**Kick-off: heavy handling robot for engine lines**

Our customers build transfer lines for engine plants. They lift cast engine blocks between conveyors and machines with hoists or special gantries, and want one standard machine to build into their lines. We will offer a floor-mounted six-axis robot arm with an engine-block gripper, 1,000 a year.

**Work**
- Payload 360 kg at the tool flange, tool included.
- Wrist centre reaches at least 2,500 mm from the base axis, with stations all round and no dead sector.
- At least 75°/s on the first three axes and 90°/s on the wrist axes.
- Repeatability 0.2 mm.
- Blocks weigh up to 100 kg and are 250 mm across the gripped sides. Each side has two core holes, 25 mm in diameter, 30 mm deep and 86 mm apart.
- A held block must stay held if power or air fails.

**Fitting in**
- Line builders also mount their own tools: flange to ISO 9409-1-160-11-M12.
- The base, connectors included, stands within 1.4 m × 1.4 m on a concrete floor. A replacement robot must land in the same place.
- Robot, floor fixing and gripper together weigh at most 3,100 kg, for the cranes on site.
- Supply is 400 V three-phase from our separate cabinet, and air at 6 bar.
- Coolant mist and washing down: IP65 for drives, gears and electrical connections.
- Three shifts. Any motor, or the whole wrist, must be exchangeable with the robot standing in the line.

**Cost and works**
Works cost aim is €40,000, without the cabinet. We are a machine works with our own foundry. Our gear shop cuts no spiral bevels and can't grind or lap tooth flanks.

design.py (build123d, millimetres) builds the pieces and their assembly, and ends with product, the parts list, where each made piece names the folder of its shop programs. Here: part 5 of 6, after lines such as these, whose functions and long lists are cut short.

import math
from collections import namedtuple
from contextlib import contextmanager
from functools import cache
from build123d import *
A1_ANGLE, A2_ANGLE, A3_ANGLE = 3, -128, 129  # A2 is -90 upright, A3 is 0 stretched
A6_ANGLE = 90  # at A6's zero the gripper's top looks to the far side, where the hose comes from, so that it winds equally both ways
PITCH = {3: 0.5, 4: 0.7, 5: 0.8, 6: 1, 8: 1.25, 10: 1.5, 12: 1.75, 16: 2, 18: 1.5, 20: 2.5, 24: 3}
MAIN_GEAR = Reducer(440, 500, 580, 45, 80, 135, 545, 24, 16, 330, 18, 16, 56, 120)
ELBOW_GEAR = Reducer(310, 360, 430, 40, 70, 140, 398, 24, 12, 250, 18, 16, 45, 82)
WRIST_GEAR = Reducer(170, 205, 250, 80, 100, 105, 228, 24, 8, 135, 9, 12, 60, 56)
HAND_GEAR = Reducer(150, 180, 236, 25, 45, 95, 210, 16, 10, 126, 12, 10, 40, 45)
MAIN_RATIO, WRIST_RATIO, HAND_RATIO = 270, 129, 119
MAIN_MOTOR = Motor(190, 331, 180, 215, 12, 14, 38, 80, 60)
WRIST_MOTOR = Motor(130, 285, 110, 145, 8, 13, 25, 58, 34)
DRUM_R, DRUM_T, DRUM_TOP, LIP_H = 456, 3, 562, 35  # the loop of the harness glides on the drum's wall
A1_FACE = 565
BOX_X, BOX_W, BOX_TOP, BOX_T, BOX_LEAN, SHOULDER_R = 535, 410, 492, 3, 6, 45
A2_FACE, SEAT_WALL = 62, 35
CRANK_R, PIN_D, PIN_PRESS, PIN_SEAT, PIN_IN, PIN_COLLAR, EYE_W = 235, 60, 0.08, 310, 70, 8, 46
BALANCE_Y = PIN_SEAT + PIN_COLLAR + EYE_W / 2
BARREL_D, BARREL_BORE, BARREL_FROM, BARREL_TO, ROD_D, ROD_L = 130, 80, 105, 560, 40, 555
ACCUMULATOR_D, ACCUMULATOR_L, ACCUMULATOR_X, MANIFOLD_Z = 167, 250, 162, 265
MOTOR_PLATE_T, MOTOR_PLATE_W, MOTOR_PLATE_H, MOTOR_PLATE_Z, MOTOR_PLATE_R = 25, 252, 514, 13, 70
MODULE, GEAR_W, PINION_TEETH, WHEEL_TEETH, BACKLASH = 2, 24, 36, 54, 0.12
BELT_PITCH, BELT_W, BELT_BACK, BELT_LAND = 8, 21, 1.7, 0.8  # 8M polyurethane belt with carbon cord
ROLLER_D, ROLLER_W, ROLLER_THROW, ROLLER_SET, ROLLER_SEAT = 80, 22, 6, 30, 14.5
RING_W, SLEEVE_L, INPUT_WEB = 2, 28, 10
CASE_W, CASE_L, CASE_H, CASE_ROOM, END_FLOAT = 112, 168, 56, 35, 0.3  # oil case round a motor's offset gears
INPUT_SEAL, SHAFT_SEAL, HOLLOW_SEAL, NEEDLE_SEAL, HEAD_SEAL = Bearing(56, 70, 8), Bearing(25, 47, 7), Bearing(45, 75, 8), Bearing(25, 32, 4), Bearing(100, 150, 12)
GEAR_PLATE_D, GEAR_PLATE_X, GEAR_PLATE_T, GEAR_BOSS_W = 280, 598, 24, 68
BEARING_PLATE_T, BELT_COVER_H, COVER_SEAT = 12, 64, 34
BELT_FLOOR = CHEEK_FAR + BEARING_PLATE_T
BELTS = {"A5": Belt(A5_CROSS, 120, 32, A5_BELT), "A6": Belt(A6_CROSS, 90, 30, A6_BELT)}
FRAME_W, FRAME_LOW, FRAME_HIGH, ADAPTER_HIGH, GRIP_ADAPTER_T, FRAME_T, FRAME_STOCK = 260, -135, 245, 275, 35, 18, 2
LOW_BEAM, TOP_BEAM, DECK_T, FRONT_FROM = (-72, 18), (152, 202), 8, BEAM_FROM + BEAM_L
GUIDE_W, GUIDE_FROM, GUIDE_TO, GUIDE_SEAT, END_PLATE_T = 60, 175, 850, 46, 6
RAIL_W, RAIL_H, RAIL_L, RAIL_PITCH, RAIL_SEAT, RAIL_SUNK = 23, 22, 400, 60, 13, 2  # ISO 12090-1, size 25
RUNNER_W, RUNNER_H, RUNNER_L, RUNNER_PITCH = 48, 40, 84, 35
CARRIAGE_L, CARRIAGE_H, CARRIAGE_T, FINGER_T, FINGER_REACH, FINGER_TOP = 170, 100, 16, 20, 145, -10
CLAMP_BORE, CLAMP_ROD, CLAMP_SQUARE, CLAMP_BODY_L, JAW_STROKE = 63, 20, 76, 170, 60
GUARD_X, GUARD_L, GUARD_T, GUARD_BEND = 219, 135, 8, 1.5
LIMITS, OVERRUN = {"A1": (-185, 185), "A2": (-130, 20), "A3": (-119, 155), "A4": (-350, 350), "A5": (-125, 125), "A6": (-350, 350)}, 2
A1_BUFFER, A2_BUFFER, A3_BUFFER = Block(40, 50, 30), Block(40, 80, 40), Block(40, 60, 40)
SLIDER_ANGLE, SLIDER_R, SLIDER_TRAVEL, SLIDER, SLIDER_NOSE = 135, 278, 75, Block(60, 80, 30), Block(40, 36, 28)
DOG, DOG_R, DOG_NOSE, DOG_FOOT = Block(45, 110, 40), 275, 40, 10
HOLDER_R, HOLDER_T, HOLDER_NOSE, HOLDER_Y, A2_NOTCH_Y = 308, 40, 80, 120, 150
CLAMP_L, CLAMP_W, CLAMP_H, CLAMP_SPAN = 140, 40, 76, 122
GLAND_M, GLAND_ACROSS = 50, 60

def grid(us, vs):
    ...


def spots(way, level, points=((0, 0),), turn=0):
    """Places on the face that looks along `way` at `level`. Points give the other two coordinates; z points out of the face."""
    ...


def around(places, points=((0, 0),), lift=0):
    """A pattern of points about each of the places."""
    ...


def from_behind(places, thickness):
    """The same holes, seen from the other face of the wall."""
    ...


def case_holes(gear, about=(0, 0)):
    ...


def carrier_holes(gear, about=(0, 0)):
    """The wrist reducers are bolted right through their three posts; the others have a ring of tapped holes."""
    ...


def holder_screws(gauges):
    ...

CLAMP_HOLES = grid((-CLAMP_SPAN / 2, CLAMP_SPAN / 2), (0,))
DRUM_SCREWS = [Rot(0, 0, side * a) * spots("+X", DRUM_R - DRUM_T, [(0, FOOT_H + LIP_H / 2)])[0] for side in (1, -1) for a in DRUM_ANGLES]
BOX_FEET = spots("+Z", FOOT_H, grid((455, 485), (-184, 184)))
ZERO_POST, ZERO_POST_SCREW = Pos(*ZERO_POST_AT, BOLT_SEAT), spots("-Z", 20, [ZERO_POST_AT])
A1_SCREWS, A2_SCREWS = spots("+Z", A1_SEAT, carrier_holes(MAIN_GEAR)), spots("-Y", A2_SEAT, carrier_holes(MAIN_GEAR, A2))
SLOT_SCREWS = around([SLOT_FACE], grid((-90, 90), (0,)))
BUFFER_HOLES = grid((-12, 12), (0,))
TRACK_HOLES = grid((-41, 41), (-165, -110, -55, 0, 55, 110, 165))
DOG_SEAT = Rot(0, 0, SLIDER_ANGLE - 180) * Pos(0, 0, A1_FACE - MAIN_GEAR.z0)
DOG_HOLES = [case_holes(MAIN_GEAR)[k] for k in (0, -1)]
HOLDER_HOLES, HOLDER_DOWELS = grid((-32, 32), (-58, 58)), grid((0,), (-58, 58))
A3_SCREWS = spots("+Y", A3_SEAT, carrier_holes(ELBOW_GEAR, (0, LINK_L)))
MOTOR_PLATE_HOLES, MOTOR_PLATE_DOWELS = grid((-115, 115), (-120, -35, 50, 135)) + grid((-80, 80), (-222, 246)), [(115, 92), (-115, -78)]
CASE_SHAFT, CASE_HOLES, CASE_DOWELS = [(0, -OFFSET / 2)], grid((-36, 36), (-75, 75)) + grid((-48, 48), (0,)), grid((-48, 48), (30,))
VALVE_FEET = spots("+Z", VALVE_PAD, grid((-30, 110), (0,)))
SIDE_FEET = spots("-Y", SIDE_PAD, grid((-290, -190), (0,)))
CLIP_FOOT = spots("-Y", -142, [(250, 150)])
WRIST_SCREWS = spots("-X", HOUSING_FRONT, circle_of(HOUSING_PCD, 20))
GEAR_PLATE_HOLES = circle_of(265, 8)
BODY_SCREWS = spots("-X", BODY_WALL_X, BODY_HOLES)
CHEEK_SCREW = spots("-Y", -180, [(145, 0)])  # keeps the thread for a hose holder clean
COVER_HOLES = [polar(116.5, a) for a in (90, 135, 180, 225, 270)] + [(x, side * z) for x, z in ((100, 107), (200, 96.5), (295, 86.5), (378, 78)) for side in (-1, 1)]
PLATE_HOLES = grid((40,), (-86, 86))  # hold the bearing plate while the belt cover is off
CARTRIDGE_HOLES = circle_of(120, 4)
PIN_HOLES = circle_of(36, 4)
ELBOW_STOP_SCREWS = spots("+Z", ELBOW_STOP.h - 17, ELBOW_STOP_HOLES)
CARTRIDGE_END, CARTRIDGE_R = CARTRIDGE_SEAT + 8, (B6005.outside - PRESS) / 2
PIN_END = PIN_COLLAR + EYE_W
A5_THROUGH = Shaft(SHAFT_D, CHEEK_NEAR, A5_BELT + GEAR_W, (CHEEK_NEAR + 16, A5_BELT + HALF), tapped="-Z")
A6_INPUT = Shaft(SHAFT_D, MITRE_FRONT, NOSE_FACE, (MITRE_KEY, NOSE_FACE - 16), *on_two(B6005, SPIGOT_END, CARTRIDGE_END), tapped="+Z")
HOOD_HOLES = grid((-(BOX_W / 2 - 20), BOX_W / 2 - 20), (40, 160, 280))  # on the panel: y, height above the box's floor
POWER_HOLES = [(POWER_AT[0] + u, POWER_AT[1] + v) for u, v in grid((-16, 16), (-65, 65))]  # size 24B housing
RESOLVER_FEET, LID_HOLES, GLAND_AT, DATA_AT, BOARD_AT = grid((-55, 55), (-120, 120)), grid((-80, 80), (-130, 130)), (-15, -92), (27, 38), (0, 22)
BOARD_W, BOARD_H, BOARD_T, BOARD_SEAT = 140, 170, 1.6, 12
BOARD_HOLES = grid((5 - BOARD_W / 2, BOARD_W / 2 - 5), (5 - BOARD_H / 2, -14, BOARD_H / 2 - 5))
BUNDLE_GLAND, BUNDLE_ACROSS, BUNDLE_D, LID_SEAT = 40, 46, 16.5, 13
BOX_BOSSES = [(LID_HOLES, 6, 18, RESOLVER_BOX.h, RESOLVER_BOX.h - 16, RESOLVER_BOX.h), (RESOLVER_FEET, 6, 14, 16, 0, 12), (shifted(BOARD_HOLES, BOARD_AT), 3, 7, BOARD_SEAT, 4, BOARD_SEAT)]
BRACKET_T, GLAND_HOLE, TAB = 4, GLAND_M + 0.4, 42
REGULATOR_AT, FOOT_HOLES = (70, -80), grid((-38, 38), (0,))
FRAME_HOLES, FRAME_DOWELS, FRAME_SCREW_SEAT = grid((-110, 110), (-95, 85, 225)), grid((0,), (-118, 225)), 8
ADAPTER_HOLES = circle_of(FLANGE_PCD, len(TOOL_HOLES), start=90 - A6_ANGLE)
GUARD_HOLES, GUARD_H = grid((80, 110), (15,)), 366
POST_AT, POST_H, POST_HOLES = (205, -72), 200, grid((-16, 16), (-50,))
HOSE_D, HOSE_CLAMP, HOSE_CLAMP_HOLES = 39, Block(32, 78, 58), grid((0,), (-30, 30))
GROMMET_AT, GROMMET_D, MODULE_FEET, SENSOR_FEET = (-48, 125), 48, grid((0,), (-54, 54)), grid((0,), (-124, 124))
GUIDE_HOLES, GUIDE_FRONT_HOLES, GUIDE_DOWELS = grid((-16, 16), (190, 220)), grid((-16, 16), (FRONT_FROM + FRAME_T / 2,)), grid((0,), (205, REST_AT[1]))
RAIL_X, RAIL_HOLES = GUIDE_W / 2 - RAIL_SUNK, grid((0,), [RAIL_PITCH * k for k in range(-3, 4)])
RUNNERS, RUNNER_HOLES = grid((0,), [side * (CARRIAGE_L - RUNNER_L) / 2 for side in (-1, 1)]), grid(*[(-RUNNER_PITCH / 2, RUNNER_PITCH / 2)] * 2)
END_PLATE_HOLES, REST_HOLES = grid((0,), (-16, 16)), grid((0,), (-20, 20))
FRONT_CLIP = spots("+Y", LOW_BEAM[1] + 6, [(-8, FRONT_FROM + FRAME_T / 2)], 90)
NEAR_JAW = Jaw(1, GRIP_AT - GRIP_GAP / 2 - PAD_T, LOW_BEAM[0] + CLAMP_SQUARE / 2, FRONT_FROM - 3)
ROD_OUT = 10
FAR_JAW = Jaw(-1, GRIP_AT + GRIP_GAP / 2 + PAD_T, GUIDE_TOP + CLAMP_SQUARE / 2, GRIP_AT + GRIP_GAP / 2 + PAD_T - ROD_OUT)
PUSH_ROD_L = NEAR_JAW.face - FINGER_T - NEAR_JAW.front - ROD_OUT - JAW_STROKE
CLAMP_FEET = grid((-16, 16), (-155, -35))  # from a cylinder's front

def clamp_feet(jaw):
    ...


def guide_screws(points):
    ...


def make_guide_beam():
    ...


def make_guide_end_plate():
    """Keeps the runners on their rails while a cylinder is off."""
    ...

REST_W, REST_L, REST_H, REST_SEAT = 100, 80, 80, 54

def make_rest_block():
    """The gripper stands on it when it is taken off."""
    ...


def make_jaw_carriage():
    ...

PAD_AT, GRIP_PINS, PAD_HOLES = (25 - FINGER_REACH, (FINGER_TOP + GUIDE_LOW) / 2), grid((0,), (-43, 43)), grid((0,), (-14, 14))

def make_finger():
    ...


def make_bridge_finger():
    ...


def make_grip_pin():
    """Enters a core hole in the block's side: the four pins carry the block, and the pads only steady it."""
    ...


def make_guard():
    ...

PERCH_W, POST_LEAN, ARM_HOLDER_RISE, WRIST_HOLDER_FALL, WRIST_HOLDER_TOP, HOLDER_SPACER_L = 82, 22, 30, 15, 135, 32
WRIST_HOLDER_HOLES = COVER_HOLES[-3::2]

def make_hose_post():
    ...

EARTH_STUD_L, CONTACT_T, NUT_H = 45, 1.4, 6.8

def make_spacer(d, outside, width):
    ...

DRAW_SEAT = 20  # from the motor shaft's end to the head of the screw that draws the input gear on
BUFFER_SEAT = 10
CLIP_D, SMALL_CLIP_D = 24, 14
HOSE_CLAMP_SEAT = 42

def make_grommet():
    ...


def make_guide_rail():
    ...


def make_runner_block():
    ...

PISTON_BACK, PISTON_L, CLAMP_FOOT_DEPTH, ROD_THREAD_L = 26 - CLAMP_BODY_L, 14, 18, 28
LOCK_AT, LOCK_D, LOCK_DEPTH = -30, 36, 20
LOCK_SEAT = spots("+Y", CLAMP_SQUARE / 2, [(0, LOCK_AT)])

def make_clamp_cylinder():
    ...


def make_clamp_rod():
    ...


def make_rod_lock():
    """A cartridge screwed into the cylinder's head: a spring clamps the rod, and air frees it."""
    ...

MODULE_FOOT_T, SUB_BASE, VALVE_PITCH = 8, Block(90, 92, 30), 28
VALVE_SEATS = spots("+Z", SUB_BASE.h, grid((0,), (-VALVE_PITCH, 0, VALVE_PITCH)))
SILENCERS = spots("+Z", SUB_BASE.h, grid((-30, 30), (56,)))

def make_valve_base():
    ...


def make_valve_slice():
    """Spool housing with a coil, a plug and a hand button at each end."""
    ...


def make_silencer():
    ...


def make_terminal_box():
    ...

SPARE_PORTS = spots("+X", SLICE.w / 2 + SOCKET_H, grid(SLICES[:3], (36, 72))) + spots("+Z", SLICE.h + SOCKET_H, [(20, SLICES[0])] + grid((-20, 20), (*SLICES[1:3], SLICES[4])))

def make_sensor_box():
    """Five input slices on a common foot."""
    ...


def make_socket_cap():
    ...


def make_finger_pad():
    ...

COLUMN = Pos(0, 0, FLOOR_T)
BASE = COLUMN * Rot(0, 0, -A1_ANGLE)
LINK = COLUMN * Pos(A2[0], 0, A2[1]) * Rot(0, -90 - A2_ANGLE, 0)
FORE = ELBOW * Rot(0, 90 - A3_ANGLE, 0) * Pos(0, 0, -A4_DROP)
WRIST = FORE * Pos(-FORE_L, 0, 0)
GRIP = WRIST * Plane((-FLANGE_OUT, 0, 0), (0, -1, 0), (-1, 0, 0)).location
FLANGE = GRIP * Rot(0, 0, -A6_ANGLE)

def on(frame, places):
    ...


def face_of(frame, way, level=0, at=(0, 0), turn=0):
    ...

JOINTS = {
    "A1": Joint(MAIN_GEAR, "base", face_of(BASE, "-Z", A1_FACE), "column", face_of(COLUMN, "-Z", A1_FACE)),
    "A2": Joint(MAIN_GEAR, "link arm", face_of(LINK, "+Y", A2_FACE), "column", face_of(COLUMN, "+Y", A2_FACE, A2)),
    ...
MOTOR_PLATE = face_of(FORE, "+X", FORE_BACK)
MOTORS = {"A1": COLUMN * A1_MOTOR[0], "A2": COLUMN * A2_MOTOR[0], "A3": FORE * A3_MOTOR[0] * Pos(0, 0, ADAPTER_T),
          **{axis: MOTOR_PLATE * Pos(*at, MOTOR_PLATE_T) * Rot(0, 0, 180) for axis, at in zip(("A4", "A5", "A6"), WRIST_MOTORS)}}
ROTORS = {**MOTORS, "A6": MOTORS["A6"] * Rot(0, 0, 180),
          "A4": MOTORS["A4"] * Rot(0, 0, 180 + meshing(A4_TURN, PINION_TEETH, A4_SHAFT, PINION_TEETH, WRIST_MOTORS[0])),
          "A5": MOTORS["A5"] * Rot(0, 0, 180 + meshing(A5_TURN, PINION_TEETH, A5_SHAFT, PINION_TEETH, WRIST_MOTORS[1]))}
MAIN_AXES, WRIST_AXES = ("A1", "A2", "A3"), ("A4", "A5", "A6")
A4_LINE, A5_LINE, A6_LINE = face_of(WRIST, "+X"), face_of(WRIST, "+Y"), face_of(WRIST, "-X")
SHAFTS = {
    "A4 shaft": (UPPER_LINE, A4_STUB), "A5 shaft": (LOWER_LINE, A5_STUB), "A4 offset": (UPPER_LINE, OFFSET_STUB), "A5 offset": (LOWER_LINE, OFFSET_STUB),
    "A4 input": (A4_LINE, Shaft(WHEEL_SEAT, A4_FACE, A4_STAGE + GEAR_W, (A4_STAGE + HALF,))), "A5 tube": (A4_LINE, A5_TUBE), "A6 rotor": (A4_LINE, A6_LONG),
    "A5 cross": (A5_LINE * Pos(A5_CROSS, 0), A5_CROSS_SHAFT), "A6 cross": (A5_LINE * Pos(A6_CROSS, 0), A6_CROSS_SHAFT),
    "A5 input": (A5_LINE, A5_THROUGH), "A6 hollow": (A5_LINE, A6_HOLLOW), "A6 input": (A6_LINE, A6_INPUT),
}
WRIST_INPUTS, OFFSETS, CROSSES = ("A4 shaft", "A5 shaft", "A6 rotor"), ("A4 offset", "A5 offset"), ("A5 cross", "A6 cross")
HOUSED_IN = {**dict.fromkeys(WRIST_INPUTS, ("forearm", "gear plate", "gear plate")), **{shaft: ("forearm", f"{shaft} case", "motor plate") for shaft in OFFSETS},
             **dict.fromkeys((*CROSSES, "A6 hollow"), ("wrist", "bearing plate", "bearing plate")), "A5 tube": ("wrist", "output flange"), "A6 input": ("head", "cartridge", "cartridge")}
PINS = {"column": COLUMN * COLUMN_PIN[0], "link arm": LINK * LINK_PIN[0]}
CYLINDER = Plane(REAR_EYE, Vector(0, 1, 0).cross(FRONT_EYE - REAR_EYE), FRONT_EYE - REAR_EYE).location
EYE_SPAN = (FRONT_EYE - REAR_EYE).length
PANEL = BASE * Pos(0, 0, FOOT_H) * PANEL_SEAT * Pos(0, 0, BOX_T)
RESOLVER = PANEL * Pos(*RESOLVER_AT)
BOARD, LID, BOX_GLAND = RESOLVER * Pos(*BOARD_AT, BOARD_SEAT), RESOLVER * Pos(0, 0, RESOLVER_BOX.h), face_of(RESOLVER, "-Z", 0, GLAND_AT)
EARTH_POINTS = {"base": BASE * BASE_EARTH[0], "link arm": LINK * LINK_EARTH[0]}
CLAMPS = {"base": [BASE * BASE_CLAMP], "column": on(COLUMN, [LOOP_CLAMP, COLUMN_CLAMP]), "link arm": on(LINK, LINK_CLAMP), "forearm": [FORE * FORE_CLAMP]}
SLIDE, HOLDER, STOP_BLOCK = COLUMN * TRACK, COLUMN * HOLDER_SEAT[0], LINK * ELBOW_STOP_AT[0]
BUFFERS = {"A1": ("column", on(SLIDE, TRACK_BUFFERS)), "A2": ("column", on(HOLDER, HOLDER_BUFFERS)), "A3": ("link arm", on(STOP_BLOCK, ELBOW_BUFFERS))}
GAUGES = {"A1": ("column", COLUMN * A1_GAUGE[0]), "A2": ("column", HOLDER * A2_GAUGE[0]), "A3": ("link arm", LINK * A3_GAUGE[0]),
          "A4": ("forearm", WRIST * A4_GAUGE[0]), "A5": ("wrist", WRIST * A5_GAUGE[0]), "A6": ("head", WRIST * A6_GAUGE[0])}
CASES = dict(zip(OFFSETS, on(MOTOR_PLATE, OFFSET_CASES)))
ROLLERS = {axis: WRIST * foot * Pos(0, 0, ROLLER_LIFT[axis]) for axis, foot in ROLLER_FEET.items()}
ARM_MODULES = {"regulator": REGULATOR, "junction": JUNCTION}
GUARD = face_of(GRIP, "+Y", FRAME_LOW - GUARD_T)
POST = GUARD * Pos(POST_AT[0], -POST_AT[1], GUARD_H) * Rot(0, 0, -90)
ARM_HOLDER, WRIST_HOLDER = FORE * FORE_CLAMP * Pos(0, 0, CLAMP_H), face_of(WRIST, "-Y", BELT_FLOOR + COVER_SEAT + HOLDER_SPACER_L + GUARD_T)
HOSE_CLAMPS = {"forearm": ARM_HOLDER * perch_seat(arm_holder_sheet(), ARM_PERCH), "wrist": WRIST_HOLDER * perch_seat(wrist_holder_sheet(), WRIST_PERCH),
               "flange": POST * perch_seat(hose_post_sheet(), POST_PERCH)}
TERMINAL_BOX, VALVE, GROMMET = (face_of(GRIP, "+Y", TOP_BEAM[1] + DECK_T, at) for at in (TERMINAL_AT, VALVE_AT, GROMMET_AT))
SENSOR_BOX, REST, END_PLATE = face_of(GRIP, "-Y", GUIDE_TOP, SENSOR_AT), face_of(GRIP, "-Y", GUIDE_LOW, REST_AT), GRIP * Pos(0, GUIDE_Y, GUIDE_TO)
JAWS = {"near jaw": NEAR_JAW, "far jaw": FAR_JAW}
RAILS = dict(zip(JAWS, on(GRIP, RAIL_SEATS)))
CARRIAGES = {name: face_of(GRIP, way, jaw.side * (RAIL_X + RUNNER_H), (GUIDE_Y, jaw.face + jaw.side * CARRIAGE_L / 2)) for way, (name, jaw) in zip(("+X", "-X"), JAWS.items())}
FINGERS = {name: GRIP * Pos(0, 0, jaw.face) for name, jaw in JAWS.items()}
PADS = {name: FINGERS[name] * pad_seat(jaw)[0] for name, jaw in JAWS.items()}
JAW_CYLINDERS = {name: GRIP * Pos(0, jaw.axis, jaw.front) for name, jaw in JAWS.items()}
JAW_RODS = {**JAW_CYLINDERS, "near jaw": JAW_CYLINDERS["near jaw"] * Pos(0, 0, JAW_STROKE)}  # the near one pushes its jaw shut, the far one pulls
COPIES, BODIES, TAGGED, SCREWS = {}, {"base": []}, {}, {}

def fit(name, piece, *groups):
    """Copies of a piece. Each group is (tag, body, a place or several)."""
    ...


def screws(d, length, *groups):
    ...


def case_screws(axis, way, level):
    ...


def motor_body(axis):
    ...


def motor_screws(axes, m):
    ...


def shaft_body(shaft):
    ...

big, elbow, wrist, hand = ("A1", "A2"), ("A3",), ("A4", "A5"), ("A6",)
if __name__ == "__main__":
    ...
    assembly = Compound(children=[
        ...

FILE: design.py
        *fit("Rest block", make_rest_block(), ("rest block", "flange", REST)),  # Rest block
        *fit("Guard", make_guard(), ("guard", "flange", GUARD)),  # Guard
        *fit("Hose post", make_hose_post(), ("hose post", "flange", POST)),  # Hose post
        *fit("Grommet", make_grommet(), ("grommet", "flange", GROMMET)),  # Grommet
        *fit("Terminal box", make_terminal_box(), ("tool boxes", "flange", TERMINAL_BOX)),  # Terminal box
        *fit("Gripper valve", make_valve_base(), ("valves", "flange", VALVE)),  # Gripper valve
        *fit("Valve slice", make_valve_slice(), ("valves", "flange", on(VALVE, VALVE_SEATS))),  # Valve slice
        *fit("Silencer", make_silencer(), ("valves", "flange", on(VALVE, SILENCERS))),  # Silencer
        *fit("Sensor box", make_sensor_box(), ("tool boxes", "flange", SENSOR_BOX)),  # Sensor box
        *fit("Socket cap", make_socket_cap(), ("socket caps", "flange", on(SENSOR_BOX, SPARE_PORTS))),  # Socket cap
        *fit("Guide beam", make_guide_beam(), ("guide beam", "flange", GRIP)),  # Guide beam
        *fit("Guide end plate", make_guide_end_plate(), ("end plate", "flange", END_PLATE)),  # Guide end plate
        *fit("Guide rail", make_guide_rail(), *[(f"{name} rail", "flange", place) for name, place in RAILS.items()]),  # Guide rail
        *fit("Runner block", make_runner_block(), *[(f"{body} runners", body, around([place], RUNNERS[::JAWS[body].side], -RUNNER_H)) for body, place in CARRIAGES.items()]),  # Runner block
        *fit("Clamp cylinder", make_clamp_cylinder(), *[(f"{name} cylinder", "flange", place) for name, place in JAW_CYLINDERS.items()]),  # Clamp cylinder
        *fit("Rod lock", make_rod_lock(), *[(f"{name} cylinder", "flange", place) for name, place in JAW_CYLINDERS.items()]),  # Rod lock
        *fit("Clamp rod", make_clamp_rod(), *[(f"{body} cylinder", body, place) for body, place in JAW_RODS.items()]),  # Clamp rod
        *fit("Rod spacer", make_spacer(10.5, CLAMP_ROD, PUSH_ROD_L), ("rod spacer", "near jaw", JAW_RODS["near jaw"] * Pos(0, 0, ROD_OUT))),  # Rod spacer
        *fit("Jaw carriage", make_jaw_carriage(), *[(f"{body} carriage", body, place) for body, place in CARRIAGES.items()]),  # Jaw carriage
        *fit("Bridge finger", make_bridge_finger(), ("near jaw finger", "near jaw", FINGERS["near jaw"])),  # Bridge finger
        *fit("Finger", make_finger(), ("far jaw finger", "far jaw", FINGERS["far jaw"])),  # Finger
        *fit("Finger pad", make_finger_pad(), *[(f"{body} pad", body, place) for body, place in PADS.items()]),  # Finger pad
        *fit("Grip pin", make_grip_pin(), *[(f"{body} pins", body, around([place], GRIP_PINS)) for body, place in PADS.items()]),  # Grip pin

        *screws(16, 70, ("dog screws", "base", around([BASE * DOG_SEAT], DOG_HOLES, DOG_FOOT)), ("elbow stop screws", "link arm", on(STOP_BLOCK, ELBOW_STOP_SCREWS))),  # Screw M16x70
        *screws(16, 65, ("holder screws", "column", around([HOLDER], HOLDER_HOLES, HOLDER_T))),  # Screw M16x65
        *screws(16, 60, ("A1 case screws", "base", around([BASE * DOG_SEAT], case_holes(MAIN_GEAR)[1:-1])), case_screws("A2", "-Z", MAIN_GEAR.z0), ("A1 screws", "column", on(COLUMN, A1_SCREWS)),
             ("A2 screws", "column", on(COLUMN, A2_SCREWS)), ("A3 screws", "link arm", on(LINK, A3_SCREWS)), ("zeroing post screw", "base", on(BASE, ZERO_POST_SCREW))),  # Screw M16x60
        *screws(12, 110, *[(f"{axis} screws", JOINTS[axis].carrier_body, around([JOINTS[axis].carrier], carrier_holes(WRIST_GEAR), WRIST_GEAR.length - 13)) for axis in wrist]),  # Screw M12x110
        *screws(12, 70, *motor_screws(elbow, MAIN_MOTOR)),  # Screw M12x70
        *screws(12, 60, case_screws("A3", "-Z", ELBOW_GEAR.z0)),  # Screw M12x60
        *screws(12, 45, ("body screws", "wrist", on(WRIST, BODY_SCREWS)), ("frame screws", "flange", on(GRIP, spots("-Z", FRAME_SCREW_SEAT, FRAME_HOLES)))),  # Screw M12x45
        *screws(12, 40, ("adapter screws", "flange", around([GRIP], ADAPTER_HOLES[1:], GRIP_ADAPTER_T - 13))),  # Screw M12x40
        *screws(12, 35, *motor_screws(big, MAIN_MOTOR)),  # Screw M12x35
        *screws(10, 200, ("wrist screws", "forearm", on(WRIST, WRIST_SCREWS))),  # Screw M10x200
        *screws(10, 90, ("near jaw rod screw", "near jaw", JAW_RODS["near jaw"] * Pos(0, 0, ROD_OUT + PUSH_ROD_L + FINGER_T))),  # Screw M10x90
        *screws(10, 40, *[(f"{axis} draw screw", f"{axis} rotor", face_of(ROTORS[axis], "-Z", -MAIN_MOTOR.shaft_l - DRAW_SEAT)) for axis in MAIN_AXES]),  # Screw M10x40
        *screws(10, 35, case_screws("A6", "-Z", HAND_GEAR.z0), ("A6 screws", "flange", around([FLANGE], carrier_holes(HAND_GEAR), -11)),
             ("far jaw rod screw", "far jaw", JAW_RODS["far jaw"] * Pos(0, 0, ROD_OUT + FINGER_T))),  # Screw M10x35
        *screws(8, 100, ("forearm clamp screws", "forearm", around([ARM_HOLDER], CLAMP_HOLES, GUARD_T)),
             ("wrist holder screws", "wrist", from_behind(around([WRIST_HOLDER], WRIST_HOLDER_HOLES), 0))),  # Screw M8x100
        *screws(8, 90, *[(f"{body} clamp screws", body, around(CLAMPS[body], CLAMP_HOLES, CLAMP_H)) for body in ("base", "column", "link arm")]),  # Screw M8x90
        *screws(8, 70, ("near jaw cylinder screws", "flange", on(GRIP, guide_screws(clamp_feet(NEAR_JAW)))), ("rest screws", "flange", around([REST], REST_HOLES, REST_SEAT))),  # Screw M8x70
        *screws(8, 60, ("belt cover screws", "wrist", on(WRIST, spots("+Y", BELT_FLOOR + COVER_SEAT, [hole for hole in COVER_HOLES if hole not in WRIST_HOLDER_HOLES]))),
             ("guide screws", "flange", on(GRIP, guide_screws(GUIDE_HOLES + GUIDE_FRONT_HOLES))),
             ("far jaw cylinder screws", "flange", on(GRIP, guide_screws(clamp_feet(FAR_JAW)))),
             *[(f"{body} hose clamp screws", body, around([place], HOSE_CLAMP_HOLES, HOSE_CLAMP_SEAT)) for body, place in HOSE_CLAMPS.items()]),  # Screw M8x60
        *screws(8, 55, ("A5 roller screw", "wrist", ROLLERS["A5"] * Pos(0, 0, ROLLER_SEAT))),  # Screw M8x55
        *screws(8, 45, case_screws("A5", "+Z", WRIST_GEAR.z1 + 9)),  # Screw M8x45
        *screws(8, 40, ("motor plate screws", "forearm", around([MOTOR_PLATE], MOTOR_PLATE_HOLES, MOTOR_PLATE_T))),  # Screw M8x40
        *screws(8, 35, case_screws("A4", "+Z", WRIST_GEAR.z1)),  # Screw M8x35
        *screws(8, 30, ("A6 roller screw", "wrist", ROLLERS["A6"] * Pos(0, 0, ROLLER_SEAT))),  # Screw M8x30
        *screws(8, 25, ("end plate screws", "flange", around([END_PLATE], END_PLATE_HOLES, END_PLATE_T)),
             ("bearing plate screws", "wrist", around([A5_LINE], PLATE_HOLES, BELT_FLOOR)),
             *motor_screws(WRIST_AXES, WRIST_MOTOR), ("post screws", "flange", around([POST], POST_HOLES, GUARD_T)),
             ("A5 draw screw", "A5 input", face_of(A5_LINE, "-Z", A5_THROUGH.start - INPUT_WEB)),
             ("A6 draw screw", "A6 input", A6_LINE * Pos(0, 0, A6_INPUT.end + INPUT_WEB))),  # Screw M8x25
        *screws(8, 20, ("guard screws", "flange", on(GRIP, spots("-Y", FRAME_LOW - GUARD_T, GUARD_HOLES))), ("track screws", "column", on(SLIDE, spots("-Z", -6, TRACK_HOLES))),
             *[(f"{body} pin screws", body, from_behind(around([place], GRIP_PINS), FINGER_T)) for body, place in PADS.items()],
             *[("retainer screws", body, around([pin], PIN_HOLES, PIN_END + PIN_COLLAR)) for body, pin in PINS.items()]),  # Screw M8x20
        *screws(8, 16, ("plate screws", "forearm", on(FORE, around(VALVE_FEET + SIDE_FEET, lift=BRACKET_T) + around(CLIP_FOOT, lift=3))), ("cheek screw", "wrist", on(WRIST, CHEEK_SCREW)),
             ("front clip screw", "flange", on(GRIP, around(FRONT_CLIP, lift=3))),
             *[(f"{body} earth screw", body, place * Pos(0, 0, CONTACT_T)) for body, place in EARTH_POINTS.items()]),  # Screw M8x16
        *screws(6, 60, *[(f"{shaft} screws", "forearm", on(place, spots("-Z", 8 - CASE_H, CASE_HOLES))) for shaft, place in CASES.items()]),  # Screw M6x60
        *screws(6, 25, *[(f"{name} screws", "forearm", around([place], FOOT_HOLES, 12)) for name, place in ARM_MODULES.items()],
             ("rail screws", "flange", around(RAILS.values(), RAIL_HOLES, RAIL_SEAT)),
             *[(f"{body} carriage screws", body, around(around([place], RUNNERS), RUNNER_HOLES, CARRIAGE_T)) for body, place in CARRIAGES.items()],
             ("gear plate screws", "forearm", around([A4_LINE], GEAR_PLATE_HOLES, GEAR_PLATE_X + GEAR_PLATE_T - 8)), ("lid screws", "base", around([LID], LID_HOLES, LID_SEAT))),  # Screw M6x25
        *screws(6, 20, *[(f"{axis} buffer screws", body, around(places, BUFFER_HOLES, BUFFER_SEAT)) for axis, (body, places) in BUFFERS.items()],
             *[("gauge holder screws", GAUGES[axis][0], holder_screws(GAUGES[axis][1:])) for axis in ("A4", "A6")]),  # Screw M6x20
        *screws(6, 16, ("cartridge screws", "head", around([A6_LINE], CARTRIDGE_HOLES, CARTRIDGE_END)),
             ("tool module screws", "flange", around([TERMINAL_BOX, VALVE], MODULE_FEET, MODULE_FOOT_T) + around([SENSOR_BOX], SENSOR_FEET, MODULE_FOOT_T)),
             *[(f"{body} pad screws", body, around([place], PAD_HOLES, 6)) for body, place in PADS.items()]),  # Screw M6x16
        *screws(6, 12, ("drum screws", "base", on(BASE, around(DRUM_SCREWS, lift=DRUM_T))), ("tray screws", "base", on(BASE, around(BOX_FEET, lift=BOX_T))),
             ("slot screws", "column", on(COLUMN, around(SLOT_SCREWS, lift=BOX_T))), ("panel screws", "base", around([PANEL], HOOD_HOLES)),
             ("resolver box screws", "base", from_behind(around([RESOLVER], RESOLVER_FEET), BOX_T))),  # Screw M6x12
        *screws(4, 10, ("socket nuts", "base", from_behind(around([PANEL], POWER_HOLES), BOX_T))),  # Screw M4x10
        *screws(3, 8, ("board screws", "base", around([BOARD], BOARD_HOLES, BOARD_T))),  # Screw M3x8
    ])

    # ==================================================================== Pieces
    ORANGE, BLACK, GREY = "#e8690f paint", "#17191a paint", "#c4c2b4 paint"
    IRON, CAST_ALU, ALU, PLATE, SHEET, SHAFT_STEEL, GEAR_STEEL, TOUGH = ("ductile iron", "aluminium A356", "aluminium 6061-T6", "mild steel S235", "steel DC01", "steel C45",
                                                                         "case-hardening steel 16MnCr5", "alloy steel 42CrMo4")

    def made(material, finish, *names):
        return {name: {"folder": name.lower().replace(" ", "_"), "material": material, "finish": finish} for name in names}

    def bought(what, finish, grams, material="steel", **more):
        return {"bought": what, "finish": finish, "material": material, "grams": round(grams), **more}

    def thread(male, d, pitch, z0, z1, points=((0, 0),)):
        return [{"male": male, "d": d, "pitch": pitch, "from": [*at, z0], "to": [*at, z1]} for at in points]

    def tapped(places, d, pitch, depth):
        return [{"male": False, "d": d, "pitch": pitch, "from": list(place.position), "to": list((place * Pos(0, 0, -depth)).position)} for place in places]

    def reducer(size, g, what, kg, inputs):
        shares = {"case": 250, "seal": 2, "carrier": 480, "bearing": 26, "disc": 55, "crankshaft": 16}  # grams a kilogram
        parts = {f"{size} reducer {part}": bought(what, "ground steel", kg * share) for part, share in shares.items()}
        parts[f"{size} reducer case"]["finish"] = ORANGE
        parts[f"{size} reducer seal"].update(finish="black rubber", material="rubber FKM")
        if g is not WRIST_GEAR:
            parts[f"{size} reducer carrier"]["threads"] = thread(False, g.out_m, PITCH[g.out_m], 0, 2 * g.out_m, carrier_holes(g))
        return parts | {f"{name} reducer input": bought(what, "ground steel", grams) for name, grams in inputs.items()}

    def motor(size, what, kg, cap):
        parts = {"housing": (BLACK, 200, "aluminium"), "stator": ("copper", 410), "rotor": ("ground steel", 230), "brake": ("zinc steel", 100),
                 "resolver": ("brass", 10), "bearing": ("ground steel", 15), "cap": (cap, 20, "aluminium")}
        parts = {f"{size} motor {part}": bought(what, finish, kg * share, *more) for part, (finish, share, *more) in parts.items()}
        if size == "Main":
            parts["Main motor rotor"]["threads"] = thread(False, 10, PITCH[10], -MAIN_MOTOR.shaft_l, 25 - MAIN_MOTOR.shaft_l)
        return parts

    def bearing(name, what, grams):
        return {f"{name} inner ring": bought(what, "ground steel", 0.3 * grams), f"{name} outer ring": bought(what, "ground steel", 0.7 * grams)}

    BALANCER = "hydropneumatic counterbalance cylinder, bore 80, rod 40, stroke 355, with two 2.8 l nitrogen accumulators, gauge, burst disc and bleed valve with hose connection, filled to 112 bar, 250 bar at most"
    CLAMP = f"pneumatic block cylinder, double-acting, bore {CLAMP_BORE}, rod {CLAMP_ROD}, stroke {JAW_STROKE}, with spring-applied rod lock of 2000 N, position sensor and push-in elbows"
    GUIDE = f"linear guide, profile rail size 25, {RAIL_L} long, black chromed, with two ball runner blocks"
    VALVES = "valve terminal 24 V, 1 W a coil: two 5/3 solenoid valves and a double 3/2 on a sub-base, with silencers and push-in fittings"
    MAIN_REDUCER = f"cycloidal reducer 580, ratio {MAIN_RATIO}, 9000 N m, with main bearings"
    ENCLOSURE = "die-cast enclosure 280 x 180 x 100, IP66, with gasket and pressure vent"
    pieces = {
        **made(IRON, ORANGE, "Base frame", "Rotating column", "Link arm", "Wrist housing", "Wrist body", "Tilting head"),
        **made(CAST_ALU, ORANGE, "Forearm", "Bearing plate", "Belt cover", "Round cover"),
        **made(CAST_ALU, BLACK, "Motor flange"),
        **made(CAST_ALU, "aluminium", "Gear plate", "Offset case"),
        **made(ALU, ORANGE, "Motor plate"),
        **made(ALU, "aluminium", "Gripper adapter", "Rest block"),
        **made(ALU, "#3a4042 paint", "Guide beam"),
        **made(PLATE, "#8b8d80 paint", "Floor plate"),
        **made(PLATE, GREY, "Frame base", "Frame front", "Low beam", "Top beam", "Frame web", "Frame post", "Frame deck", "Frame floor", "Guard", "Hose post", "Valve plate",
               "Jaw carriage", "Finger", "Bridge finger"),
        **made("structural steel S355", BLACK, "Buffer holder", "Track cover"),
        **made(SHAFT_STEEL, "blackened steel", "Zeroing post"),
        **made(PLATE, BLACK, "Side plate", "Retaining plate", "Gauge holder", "Guide end plate", "Arm hose holder", "Wrist hose holder"),
        **made(SHEET, BLACK, "Far drum shell", "Near drum shell", "Box tray", "Connector panel"),
        **made(SHEET, GREY, "Slot cover"),
        **made(SHAFT_STEEL, ORANGE, "Output flange", "Elbow stop"),
        **made(SHAFT_STEEL, "steel", "Offset shaft", "A4 pinion shaft", "A5 pinion shaft", "A6 long shaft", "A5 through shaft", "A5 cross shaft", "A6 cross shaft", "A6 input shaft",
               "Coupling", "Bearing cartridge"),
        **made(GEAR_STEEL, "steel", "Pinion", "A4 wheel", "A5 wheel", "Mitre gear", "Hollow mitre gear", "A5 tube", "A6 hollow shaft"),
        **made(TOUGH, "blackened steel", "Tool flange", "Pivot pin", "Stop dog", "Stop slider", "Grip pin"),
        **made("FR4", "green plastic", "Resolver board"),
        **reducer("Main", MAIN_GEAR, MAIN_REDUCER, 180, {"Main": 2200}), "Main reducer cover": bought(MAIN_REDUCER, "steel", 2200),
        **reducer("Elbow", ELBOW_GEAR, f"cycloidal reducer 430, ratio {MAIN_RATIO}, 8200 N m, with main bearings", 99, {"Elbow": 3300}),
        **reducer("Wrist", WRIST_GEAR, f"hollow cycloidal reducer 250, ratio {WRIST_RATIO}, 2400 N m, with main bearings", 22, {"A4": 1100, "A5": 1800}),
        **reducer("Hand", HAND_GEAR, f"cycloidal reducer 236, ratio {HAND_RATIO}, 1400 N m, with main bearings", 18, {"Hand": 550}),
        **motor("Main", "AC servo motor 400 V, flange 190, splined shaft, 42 N m 18 A, 150 N m peak, 4000 rpm at most, with 24 V brake of 80 N m and resolver", 41, "#6d787c paint"),
        **motor("Wrist", "AC servo motor 400 V, flange 130, keyed shaft, oil-tight, 16 N m 8 A, 50 N m peak, 4000 rpm at most, with 24 V brake of 20 N m and resolver", 15, "#3a4042 paint"),
        "Bearing 6005 inner ring": {"bought": "BEARING 6005"}, "Bearing 6005 outer ring": {"bought": "BEARING 6005"},
        **bearing("Bearing 6009", "sealed ball bearing 6009-2RS, 45 x 75 x 16", 240),
        **bearing("Bearing 6020", "sealed ball bearing 6020-2RS, 100 x 150 x 24", 1250),
        **bearing("Eye bearing", "sealed cylindrical roller bearing NNF 5012, 60 x 95 x 46", 1200),
        **{name: bought("rotary shaft seal DIN 3760 A {} x {} x {}".format(*size), "black rubber", grams, "rubber FKM")
           for name, size, grams in (("Input seal", INPUT_SEAL, 9), ("Shaft seal", SHAFT_SEAL, 9), ("Wide shaft seal", HOLLOW_SEAL, 20), ("Head seal", HEAD_SEAL, 70))},
        "Needle seal": bought("rotary shaft seal for needle bearings G 25 x 32 x 4", "black rubber", 1.3, "rubber NBR"),
        "Needle bearing": bought("needle bearing, cage K 25 x 29 x 17", "ground steel", 16),
        "Shaft circlip": bought("shaft circlip DIN 471 25 x 1.2, groove 23.9 x 1.3", "blackened steel", 2, "spring steel", flexible=True),
        "Bore circlip": bought("bore circlip DIN 472 75 x 2.5, groove 78 x 2.65", "blackened steel", 23, "spring steel", flexible=True),
        "Connecting shaft": bought("spline shaft ISO 14 6 x 18 x 22, C45, 646 long", "steel", 1590), "A6 connecting shaft": bought("spline shaft ISO 14 6 x 18 x 22, C45, 700 long", "steel", 1720),
        "Support ring": bought("spacer ring 25 x 31 x 2", "steel", 4), "Spacer sleeve": bought("spacer sleeve 25 x 31 x 28", "steel", 57),
        "Shim ring": bought("spacer ring 45 x 54 x 2", "steel", 11), "Spacer ring": bought("spacer ring 45 x 54 x 5", "steel", 27),
        "Tension roller": bought("eccentric belt tension roller 80 x 22, 6 mm throw, on a sealed ball bearing", "ground steel", 600),
        "Long roller spacer": bought("spacer sleeve 8.4 x 18 x 30", "zinc steel", 47), "Short roller spacer": bought("spacer sleeve 8.4 x 18 x 4", "zinc steel", 6),
        "Key": bought("parallel key DIN 6885 A 8 x 7 x 20", "steel", 8),
        **{name: bought(f"timing pulley 8M, {BELTS[axis].pulley} teeth, 21 mm belt, {kind} R7, keyway and set screw", "blackened steel", grams) for name, axis, kind, grams in
           (("Flanged pulley", "A5", "flanged, bore 25", 800), ("Plain pulley", "A5", "bore 25", 760), ("Small flanged pulley", "A6", "flanged, bore 25", 690), ("Hollow pulley", "A6", "bore 45", 450))},
        # A5 pulls 570 N at its rated torque and 1430 N at its peak; such a belt is rated for about 2000 N at this speed
        **{f"{axis} belt": bought(f"timing belt 8M, polyurethane with carbon cord, 21 wide, endless, {belt.teeth * BELT_PITCH} long, {belt.teeth} teeth", "black rubber", 0.8 * belt.teeth, "rubber", flexible=True)
           for axis, belt in BELTS.items()},
        "Balance cylinder": bought(BALANCER, BLACK, 42000, threads=thread(False, 18, 1.5, MANIFOLD_Z - 25, MANIFOLD_Z + 25, [(ACCUMULATOR_X, 0)])),
        "Accumulator": bought(BALANCER, BLACK, 8200, threads=thread(True, 18, 1.5, 0, -16)),
        "Balance rod": bought(BALANCER, "chrome", 7500), "Rod bellows": bought(BALANCER, "black rubber", 60, "rubber"),
        **{f"{axis} buffer": bought("polyurethane buffer block {} x {} x {} on a steel back".format(*size), "black rubber", grams, "rubber")
           for axis, size, grams in (("A1", A1_BUFFER, 100), ("A2", A2_BUFFER, 200), ("A3", A3_BUFFER, 150))},
        "Buffer pad": bought("polyurethane buffer 40 x 20 with one stud M8 x 10", "black rubber", 50, "rubber", threads=thread(True, 8, 1.25, 0, -10)),
        "Anchor": bought("bonded anchor stud M20 with washer and nut", "blackened steel", 250, hosted=True),
        "Locating pin": {"bought": "ISO2338 20x40"}, "Plate dowel": {"bought": "ISO2338 8x16"}, "Dowel": {"bought": "ISO2338 10x20"}, "Flange dowel": {"bought": "ISO2338 12x24"},
        "Hold-down washer": {"bought": "ISO7089 M24"}, "Hold-down bolt": {"bought": "ISO4017 M24x75", "finish": "blackened steel"},
        "Nut M8": {"bought": "ISO4032 M8"}, "Lock nut M6": {"bought": "ISO7040 M6"}, "Clinch nut": {"bought": "CLINCH M6"},
        "Earth stud": {"bought": f"ROD M8x{EARTH_STUD_L}"}, "Contact washer": bought("toothed contact washer M8", "zinc steel", 2),
        "Resolver box": bought(ENCLOSURE, BLACK, 1400, "aluminium", threads=[hole for points, d, _, _, z0, z1 in BOX_BOSSES for hole in thread(False, d, PITCH[d], z0, z1, points)]),
        "Resolver box lid": bought(ENCLOSURE, BLACK, 600, "aluminium"),
        "Bundle gland": bought("EMC cable gland M40 x 1.5, IP68, with a slit insert for six cables", "nickel", 180, "brass", threads=thread(True, BUNDLE_GLAND, 1.5, 0, -11)),
        "Bundle gland nut": bought("lock nut M40 x 1.5", "nickel", 24, "brass", threads=thread(False, BUNDLE_GLAND, 1.5, 0, 5)),
        "Motor socket": bought("heavy-duty socket size 24B, IP65, 36 power contacts and earth, 500 V 25 A, with its leads potted in", "grey paint", 350, "aluminium", threads=thread(False, 4, 0.7, 0, 7, grid((-16, 16), (-65, 65)))),
        "Signal socket": bought("M23 panel socket, 12 poles", "nickel", 70, "brass", threads=thread(True, 25, 1.5, 0, -16)),
        "Socket nut": bought("lock nut M25 x 1.5", "nickel", 10, "brass", threads=thread(False, 25, 1.5, 0, 4)),
        "Air union": bought("bulkhead push-in union for 8 mm hose, M16 x 1", "nickel", 60, "brass", threads=thread(True, 16, 1, 0, -18)),
        "Union nut": bought("lock nut M16 x 1", "nickel", 9, "brass", threads=thread(False, 16, 1, 0, 5)),
        "Hose gland": bought("conduit gland M50 x 1.5", "black plastic", 45, "PA6", threads=thread(True, GLAND_M, 1.5, 0, -14)),
        "Gland nut": bought("lock nut M50 x 1.5", "black plastic", 8, "PA6", threads=thread(False, GLAND_M, 1.5, 0, 6)),
        "Oil plug": bought("magnetic screw plug DIN908 M18x1.5 with bonded seal", "zinc steel", 32, threads=thread(True, 18, 1.5, 0, -12)),
        "Taper plug": bought("taper screw plug DIN906 M18x1.5", "zinc steel", 16, threads=thread(True, 18, 1.5, 0, -10)),
        "Gauge cartridge": bought("zeroing gauge cartridge with sprung pin and cap, M8", "zinc steel", 45, threads=thread(True, 8, 1.25, 0, -16)),
        "Notch pin": bought("hardened reference notch pin 8 m6 x 8 for a zeroing gauge", "ground steel", 3),
        "Conduit clamp": bought("split twin conduit clamp 64 and 28", "black plastic", 300, "PA6"),
        "Arm conduit clamp": bought("split twin conduit clamp 48 and 28", "black plastic", 350, "PA6"),
        **{name: bought(f"cable clip for a {d} mm bundle", "black plastic", grams, "PA6") for name, d, grams in (("Cable clip", CLIP_D, 10), ("Small cable clip", SMALL_CLIP_D, 6))},
        "Pressure regulator": bought("air pressure regulator 6 bar with push-in ports", "#3a4042 paint", 700, "aluminium"),
        "Junction box": bought("junction box 24 V with M12 sockets", BLACK, 450, "aluminium"),
        "Terminal box": bought("terminal box 24 V with M12 sockets", "#a39c88 paint", 900, "aluminium"),
        "Gripper valve": bought(VALVES, "#3a4042 paint", 750, "aluminium"), "Valve slice": bought(VALVES, BLACK, 260, "aluminium"), "Silencer": bought(VALVES, "brass", 20, "brass"),
        "Sensor box": bought("modular sensor input terminal 24 V, five slices with M12 sockets", "#a39c88 paint", 2200, "aluminium", threads=tapped(SPARE_PORTS, 12, 1, 9)),
        "Socket cap": bought("cap for a spare M12 socket", "black plastic", 3, "PA6", threads=thread(True, 12, 1, 0, -7)),
        "Guide rail": bought(GUIDE, "blackened steel", 1350),
        "Runner block": bought(GUIDE, "ground steel", 510, threads=thread(False, 6, PITCH[6], RUNNER_H, RUNNER_H - 11, RUNNER_HOLES)),
        "Clamp cylinder": bought(CLAMP, "#8b8d80 paint", 1700, "aluminium",
                                 threads=tapped(spots("-Y", -CLAMP_SQUARE / 2, CLAMP_FEET), 8, PITCH[8], CLAMP_FOOT_DEPTH) + tapped(LOCK_SEAT, LOCK_D, 1.5, LOCK_DEPTH)),

        "Clamp rod": bought(CLAMP, "chrome", 480, threads=thread(False, 10, PITCH[10], ROD_OUT, ROD_OUT - ROD_THREAD_L)),
        "Rod lock": bought(CLAMP, "#3a4042 paint", 300, "aluminium", threads=[{**hole, "male": True} for hole in tapped(LOCK_SEAT, LOCK_D, 1.5, LOCK_DEPTH)]),
        "Rod spacer": bought(f"spacer sleeve 10.5 x {CLAMP_ROD} x {PUSH_ROD_L:g}", "blackened steel", 98),
        "Finger pad": bought("gripper pad 50 x 30 x 15, polyurethane bonded on an aluminium back", "black plastic", 40, "aluminium"),
        "Hose clamp": bought(f"split conduit clamp {HOSE_D}", "black plastic", 90, "PA6"), "Holder spacer": bought(f"spacer sleeve 8.4 x 16 x {HOLDER_SPACER_L}", "zinc steel", 36),
        "Grommet": bought(f"grommet for a {GROMMET_D} mm hole in {DECK_T} mm plate", "black rubber", 12, "rubber"),
        **SCREWS,
    }

    # ==================================================================== Joins
    def one(tag, k=0):
        return TAGGED[tag][k]

    def part_of(tag, word):
        return next(copy for copy in TAGGED[tag] if word in copy)

    # Gears, pulleys and couplings go on warm, pivot pins go in frozen.
    # Screws on reducers and end stops are class 12.9. All screws have thread locker, which also seals the draw screws.
    # Every gear runs in an oil bath with a plug at its top and one at its bottom: A1, A2, A3, the two offset cases, the wrist housing, the wrist body and the head.
    # Their flanges have liquid gasket. Neither this nor the oil is drawn
    pressed = [(one(f"{shaft} {what}"), one(f"{shaft} shaft")) for shaft in SHAFTS if shaft != "A4 input"
               for what in ("pinion", "wheel", "mitre", "pulley", "coupling", "first bearing", "second bearing") if f"{shaft} {what}" in TAGGED]
    pressed += [(one(f"{shaft} {which} bearing", 1), one(housing)) for shaft, (_, *housings) in HOUSED_IN.items() for which, housing in zip(("first", "second"), housings)]
    pressed += [(one(f"{shaft} seal"), one(housing)) for shaft, (_, housing, *_) in HOUSED_IN.items() if f"{shaft} seal" in TAGGED]
    pressed += [(one(tag), part_of(f"{axis} motor", "rotor")) for axis, tag in zip(WRIST_AXES, ("A4 rotor pinion", "A5 rotor pinion", "motor coupling"))]
    PRESSED_IN = {"floor plate": ["base pins"], "tray": ["clinch nuts"], "zeroing post": ["A1 notch"], "column": ["A1 seal", "A2 seal", "holder pins"], "link arm": ["A2 notch", "elbow stop pin"],
                  "forearm": ["A3 seal", "A3 notch", "motor plate dowels"], "motor plate": ["case dowels"], "output flange": ["A4 notch", "A4 dowels"], "wrist body": ["plate dowel"],
                  "A6 hollow shaft": ["needle seal"], "head": ["A5 notch", "A5 dowels", "head seal"], "tool flange": ["A6 notch", "flange dowel"], "adapter": ["frame dowels"],
                  "guide beam": ["guide dowels"], "deck": ["grommet"]}
    pressed += [(copy, one(host)) for host, tags in PRESSED_IN.items() for tag in tags for copy in TAGGED[tag]]
    pressed += [("Pivot pin-1", "Rotating column-1"), ("Pivot pin-2", "Link arm-1"), ("Eye bearing outer ring-1", "Balance cylinder-1"), ("Eye bearing outer ring-2", "Balance rod-1"),
                ("Bearing 6020 outer ring-1", "Tilting head-1"), ("A4 wheel-1", "A4 reducer input-1"), ("Rod bellows-1", "Balance cylinder-1")]
    welded = [(f"{beam} beam-{k}", other) for k in (1, 2) for beam, deck in (("Low", "floor"), ("Top", "deck")) for other in ("Frame base-1", f"Frame web-{k}", one(deck))]  # MAG fillets
    welded += [(f"Low beam-{k}", "Frame front-1") for k in (1, 2)] + [(f"{beam} beam-2", "Frame post-1") for beam in ("Low", "Top")] + [("Frame floor-1", "Frame front-1")]
    welded += [(one(f"{jaw} carriage"), one(f"{jaw} finger")) for jaw in JAWS]

    # ==================================================================== Motion
    def at(frame, x=0, y=0, z=0):
        return [round(v, 4) for v in (frame * Pos(x, y, z)).position]

    def way(frame, x=0, y=0, z=0):
        return [round(v, 7) for v in ((frame * Pos(x, y, z)).position - frame.position).normalized()]

    def hinge(name, parent, frame, moves=None, **more):
        return {"name": name, "type": "hinge", "on": parent, "moves": moves or name, "at": at(frame), "axis": way(frame, z=1), **more}

    def travel(low, high, now=0):
        return [low - now, high - now]

    joints = [
        hinge("A1", "base", COLUMN * Pos(0, 0, A1_FACE), "column", range=travel(*LIMITS["A1"], A1_ANGLE)),
        hinge("A2", "column", face_of(LINK, "-Y", A2_FACE), "link arm", range=travel(*LIMITS["A2"], A2_ANGLE)),
        hinge("A3", "link arm", JOINTS["A3"].case, "forearm", range=travel(*LIMITS["A3"], A3_ANGLE)),
        hinge("A4", "forearm", JOINTS["A4"].case, "wrist", range=travel(*LIMITS["A4"])),
        hinge("A5", "wrist", JOINTS["A5"].case, "head", range=travel(*LIMITS["A5"])),
        hinge("A6", "head", JOINTS["A6"].case, "flange", range=travel(*LIMITS["A6"], A6_ANGLE)),
        *[{"name": name, "type": "slide", "on": "flange", "moves": name, "at": at(CARRIAGES[name], z=RAIL_SEAT - RUNNER_H), "axis": way(GRIP, z=-jaw.side), "range": [0, JAW_STROKE]} for name, jaw in JAWS.items()],
        {"name": "slider", "type": "slide", "on": "column", "moves": "slider", "at": at(SLIDE, z=SLIDER.h / 2), "axis": way(SLIDE, y=1), "range": [-SLIDER_TRAVEL, SLIDER_TRAVEL]},
        hinge("cylinder", "column", PINS["column"] * Pos(0, 0, BALANCE_Y - PIN_SEAT)),
        {"name": "rod", "type": "slide", "on": "cylinder", "moves": "rod", "at": at(CYLINDER, z=BARREL_TO), "axis": way(CYLINDER, z=1),
         "range": travel(BARREL_FROM + 15 + ROD_L, BARREL_TO - 85 + ROD_L, round(EYE_SPAN, 2))},
        *[hinge(f"{axis} rotor", motor_body(axis), frame) for axis, frame in MOTORS.items() if axis != "A6"],
        # A shaft that runs along the axis of a wrist joint is carried round with it: its angle counts from the link beyond that joint.
        hinge("A6 rotor", "wrist", MOTORS["A6"]),
        *[hinge(name, parent, SHAFTS[name][0] * Pos(0, 0, SHAFTS[name][1].start)) for parent, names in
          (("forearm", ("A4 shaft", "A5 shaft", "A4 input")), ("wrist", ("A5 tube", "A5 cross", "A6 cross", "A5 input")), ("head", ("A6 hollow", "A6 input"))) for name in names],
    ]

    def reduction(axis, follower, ratio, output="carrier"):
        gear = one(f"{axis} input gear") if axis in MAIN_AXES else part_of(f"{axis} reducer", "input")
        return {"follows": follower, "drive": axis, "ratio": ratio, "between": [gear, part_of(f"{axis} reducer", output)], "unit": True}

    def geared(follower, its, driver, drivers, ratio):
        return {"follows": follower, "drive": shaft_body(driver), "ratio": ratio, "between": [one(f"{follower} {its}"), one(f"{driver} {drivers}")]}

    # The wrist is a differential: the A5 motor also turns with A4, and the A6 motor with A4 and A5. Each couple follows its own axis only
    couples = [
        reduction("A1", "A1 rotor", MAIN_RATIO), reduction("A2", "A2 rotor", MAIN_RATIO, "cover"), reduction("A3", "A3 rotor", -MAIN_RATIO),
        reduction("A4", "A4 input", WRIST_RATIO), reduction("A5", "A5 input", -WRIST_RATIO), reduction("A6", "A6 input", -HAND_RATIO),
        geared("A4 shaft", "pinion", "A4 input", "wheel", -WHEEL_TEETH / PINION_TEETH), geared("A4 rotor", "pinion", "A4 offset", "pinion", -1),
        {"follows": "A5 cross", "drive": "A5 input", "between": [one("A5 cross pulley"), one("A5 input pulley")], "belt": "A5 belt-1"},
        geared("A5 tube", "mitre", "A5 cross", "mitre", -1),
        geared("A5 shaft", "pinion", "A5 tube", "wheel", -WHEEL_TEETH / PINION_TEETH), geared("A5 rotor", "pinion", "A5 offset", "pinion", -1),
        geared("A6 hollow", "mitre", "A6 input", "mitre", -1),
        {"follows": "A6 cross", "drive": "A6 hollow", "between": [one("A6 cross pulley"), one("A6 hollow pulley")], "belt": "A6 belt-1"},
        geared("A6 rotor", "mitre", "A6 cross", "mitre", -1),
    ]

    def drive(axis, rated, peak, speed, **more):
        return {"joint": axis, "by": [part_of(f"{axis} motor", "stator"), part_of(f"{axis} motor", "rotor")], "rated": rated, "peak": peak, "speed": speed, "brake": True, **more}

    # Motor torque x ratio x 0.8, or the reducer's rating (2.5 times that at peak) where that is less.
    # The counterbalance goes from 112 to 150 bar over 340 mm (205 bar in a fast move when hot). With the rated load it leaves A2's drive 8.6 kN m at most; the brake holds 21.6 kN m, and so the loaded arm without gas pressure.
    drives = [drive("A1", 9000, 22500, 86), drive("A2", 9000, 22500, 84), drive("A3", 8200, 20500, 84), drive("A4", 2400, 6000, 100),
              drive("A5", 2400, 6000, 110, **{"with": "A4"}), drive("A6", 1400, 3500, 184, **{"with": "A4"}),
              # At 6 bar a cylinder pushes with 1870 N and pulls with 1680 N
              *[{"joint": name, "by": [f"Clamp cylinder-{k}", f"Clamp rod-{k}"], "rated": 1680, "peak": 1680, "speed": 160} for k, name in enumerate(JAWS, 1)]]

    # ==================================================================== Order of assembly
    def put(tag, side=None, far=260):
        """Steps for the copies of a tag; they come along their own z unless a side is given."""
        if side:
            return [{"put": TAGGED[tag], "from": side, "travel": far}]
        steps = {}
        for copy in TAGGED[tag]:
            steps.setdefault(tuple(way(COPIES[copy], z=1)), []).append(copy)
        return [{"put": copies, "from": list(side), "travel": far} for side, copies in steps.items()]

    def each(*tags, side=None, far=130):
        return [step for tag in tags for step in put(tag, side, 10 if tag.endswith("key") else far)]

    def group(name, steps, side, far):
        return [{"group": name, "steps": steps}, {"put": [f"@{name}"], "from": side, "travel": far}]

    UP, DOWN, NEAR, FAR, BACK, FRONT = [0, 0, 1], [0, 0, -1], [0, -1, 0], [0, 1, 0], way(FORE, x=1), way(FORE, x=-1)

    def geared_shaft(shaft, gear, inward, outward, *more):
        """A short shaft with its gear goes in from the gear's side; the second bearing and the seal close it in."""
        steps = each(f"{shaft} shaft", *more, side=outward) + each(f"{shaft} first bearing", f"{shaft} ring", side=inward)
        closing = [tag for tag in (f"{shaft} second bearing", f"{shaft} seal") if tag in TAGGED]
        return group(shaft, steps + each(f"{shaft} first key") + put(f"{shaft} {gear}", inward), inward, 220) + each(*closing, side=outward, far=260) + each(f"{shaft} second key")

    def offset_drive(shaft):
        steps = each(f"{shaft} shaft", f"{shaft} second bearing", f"{shaft} second key") + each(f"{shaft} pinion", f"{shaft} ring", f"{shaft} first bearing", side=FRONT)
        return group(shaft, steps, FRONT, 130) + each(f"{shaft} case", f"{shaft} screws", f"{shaft} seal", side=FRONT) + each(f"{shaft} first key", f"{shaft} coupling")

    def buffered(carrier, axis, side):
        return group(carrier, each(carrier, f"{axis} buffers", f"{axis} buffer screws"), side, 200)

    def main_motor(axis, far):
        side = way(MOTORS[axis], z=1)
        return group(f"{axis} motor", put(f"{axis} motor", side) + put(f"{axis} input gear", way(MOTORS[axis], z=-1)) + put(f"{axis} draw screw", far=far), side, far)

    def belt_drive(axis, plain):
        """The belt goes on with its flanged pulley and slides over the plain one; the roller then tightens it."""
        return (each(plain) + group(f"{axis} belt", each(f"{axis} cross pulley") + [{"put": TAGGED[f"{axis} belt"], "in_place": "wound"}], FAR, 130)  # hooked round it by hand
                + each(f"{axis} roller spacer", f"{axis} roller", f"{axis} roller screw"))

    def hose_clamp(body):
        return each(f"{body} hose clamp", f"{body} hose clamp screws", f"{body} hose clamp nuts", far=70)

    def jaw_on_rail(jaw):
        """The welded jaw gets its runners, pad and pins, and slides onto its rail from the tip."""
        steps = each(f"{jaw} finger", f"{jaw} carriage") + put(f"{jaw} runners", way(CARRIAGES[jaw], z=-1), 60)
        return group(jaw, steps + each(f"{jaw} carriage screws", f"{jaw} pad", f"{jaw} pad screws", f"{jaw} pins", f"{jaw} pin screws"), FRONT, 400)

    gear_plate = [
        *each("gear plate"), *geared_shaft("A4 shaft", "pinion", FRONT, BACK), *geared_shaft("A5 shaft", "pinion", FRONT, BACK), *each("A4 shaft coupling", "A5 shaft coupling"),
        *put("A6 rotor first bearing", FRONT), *each("A6 rotor ring", "A6 rotor second bearing"),
    ]
    wrist_input = [
        *put("housing", BACK), *put("A4 reducer", BACK), *each("A4 case screws"), *group("output flange", each("output flange", "A4 dowels", "A4 notch"), FRONT, 260),
        *each("A4 screws", "A4 input first key", "A4 input wheel", far=200),
        *group("A5 tube", each("A5 tube shaft", "A5 tube second needle") + each("A5 tube first bearing", "A5 tube first needle", side=FRONT), FRONT, 320),
        *each("bore clip", "A5 tube ring", side=FRONT), *each("A5 tube first key"), *put("A5 tube mitre", FRONT), *each("A5 tube second key", "A5 tube wheel"),
        *group("A6 shaft", each("A6 rotor shaft", "A6 rotor front clips", side=FRONT) + each("A6 rotor first key") + put("A6 rotor mitre", FRONT), FRONT, 400), *each("A6 rotor rear clip"),
        *group("gear plate", gear_plate, BACK, 200), *each("gear plate screws"), *put("A6 rotor seal", BACK), *each("A6 rotor second key", "A6 rotor coupling"),
    ]
    belt_side = [
        *put("bearing plate", FAR), *geared_shaft("A5 cross", "mitre", NEAR, FAR), *geared_shaft("A6 cross", "mitre", NEAR, FAR),
        *geared_shaft("A6 hollow", "mitre", NEAR, FAR, "A6 hollow second needle", "needle seal"), *belt_drive("A6", "A6 hollow pulley"),
        *put("A5 input shaft", FAR, 400), *each("A5 input first key", "A5 input second key"), *belt_drive("A5", "A5 input pulley"),
    ]
    resolver_box = [*each("resolver box", "box gland", "box gland nut", "data socket"), *put("data socket nut", far=20), *each("board", "board screws")]
    order = [
        *each("floor plate", "anchors", "base pins"), *group("base frame", each("base frame", "zeroing post", "zeroing post screw", "A1 notch"), UP, 130),
        *each("hold-down washers", "hold-down bolts", "base plug", "base clamps", "base clamp screws", "base earth washer", "base earth screw"),
        *put("A1 reducer", UP), *each("A1 case screws", "dog", "dog screws"), *group("tray", each("tray", "clinch nuts"), UP, 130), *each("tray screws"),
        *group("connector panel", each("panel", "sockets", "socket nuts", "earth stud", "stud washers", "stud nuts", "lug nuts")
               + group("resolver box", resolver_box, way(PANEL, z=1), 130) + each("resolver box screws"), way(PANEL, z=1), 200), *each("panel screws"),
        *group("column", each("column", "A1 seal", "A2 seal", "column clamps", "column clamp screws", "holder pins") + put("slider", DOWN) + buffered("track cover", "A1", DOWN) + each("track screws"), UP, 300),
        *put("A1 screws", far=700),
        *group("link arm", put("link arm", FAR) + each("A2 notch", "link drain", "elbow stop pin") + buffered("elbow stop", "A3", NEAR) + each("elbow stop screws")
               + put("A2 reducer", NEAR) + each("A2 case screws"), FAR, 400), *put("A2 screws", far=420), *each("column plugs", far=700),
        *main_motor("A1", 750), *put("A1 motor screws", far=700), *main_motor("A2", 560), *put("A2 motor screws", far=420),
        *buffered("holder", "A2", way(HOLDER, z=1)), *each("holder screws"),
        *group("forearm", each("forearm", "A3 seal", "A3 notch", "elbow plugs", "motor plate dowels") + put("A3 reducer", FAR) + each("A3 case screws"), NEAR, 300), *put("A3 screws"),
        *each("motor flange"), *main_motor("A3", 460), *put("A3 motor screws", far=380),
        *group("wrist input", wrist_input, FRONT, 200), *put("wrist screws"), *each(*[f"{shaft} spline" for shaft in WRIST_INPUTS], far=800),
        *group("motor plate", each("motor plate", "case plugs") + put("case dowels", FRONT) + offset_drive("A4 offset") + offset_drive("A5 offset"), BACK, 200), *each("motor plate screws"),
        *[step for axis, hub in (("A6", "motor coupling"), ("A4", "A4 rotor pinion"), ("A5", "A5 rotor pinion"))
          for step in group(f"{axis} motor", put(f"{axis} motor", BACK) + put(hub, FRONT), BACK, 360) + put(f"{axis} motor screws", far=320)],
        *put("wrist body", FRONT), *put("body screws", far=300), *each("body plugs", "A5 buffers", "cheek screw"),
        *group("head", put("head", FRONT) + each("A5 dowels", "A5 notch") + each("head bearing", "head seal", side=FAR)
               + group("cartridge", put("cartridge") + geared_shaft("A6 input", "mitre", BACK, FRONT), FRONT, 220)
               + each("cartridge screws") + put("A6 reducer", FRONT) + each("A6 case screws", "A6 draw screw", "tool flange", "A6 screws", "flange dowel", "A6 notch"), FRONT, 300),
        *put("A5 reducer", NEAR), *each("A5 screws", "plate dowel"),
        *group("belt side", belt_side, FAR, 340), *each("bearing plate screws", "A5 draw screw", "round cover", "A5 case screws", "belt cover", "belt cover screws", "plugs"),
        *each("gauge holders", "gauge holder screws", "gauges", "pivot pins"),
        *group("counterbalance", each("counterbalance", "column eye", "link arm eye", side=FAR), FAR, 260), *each("retainers", "retainer screws"),
        *each("link arm clamps", "link arm clamp screws", "link arm earth washer", "link arm earth screw", "forearm clamps"),
        *group("arm holder", each("arm holder") + hose_clamp("forearm"), UP, 130), *each("forearm clamp screws", "holder spacers"),
        *group("wrist holder", each("wrist holder") + hose_clamp("wrist"), FAR, 130), *each("wrist holder screws"),
        *[step for plate, name in (("valve plate", "regulator"), ("side plate", "junction"))
          for step in group(plate, each(plate, name, f"{name} screws", f"{name} nuts"), way(ARM_MODULES[name], z=1), 130)],
        *each("cable clip", "plate screws", "gland", "gland nut", "adapter", "adapter screws", "frame dowels"),
        *group("gripper frame", each("frame base", "beams", "webs", "frame post", "frame front", "floor") + put("deck", way(GRIP, y=1)) + each("grommet"), FRONT, 100),
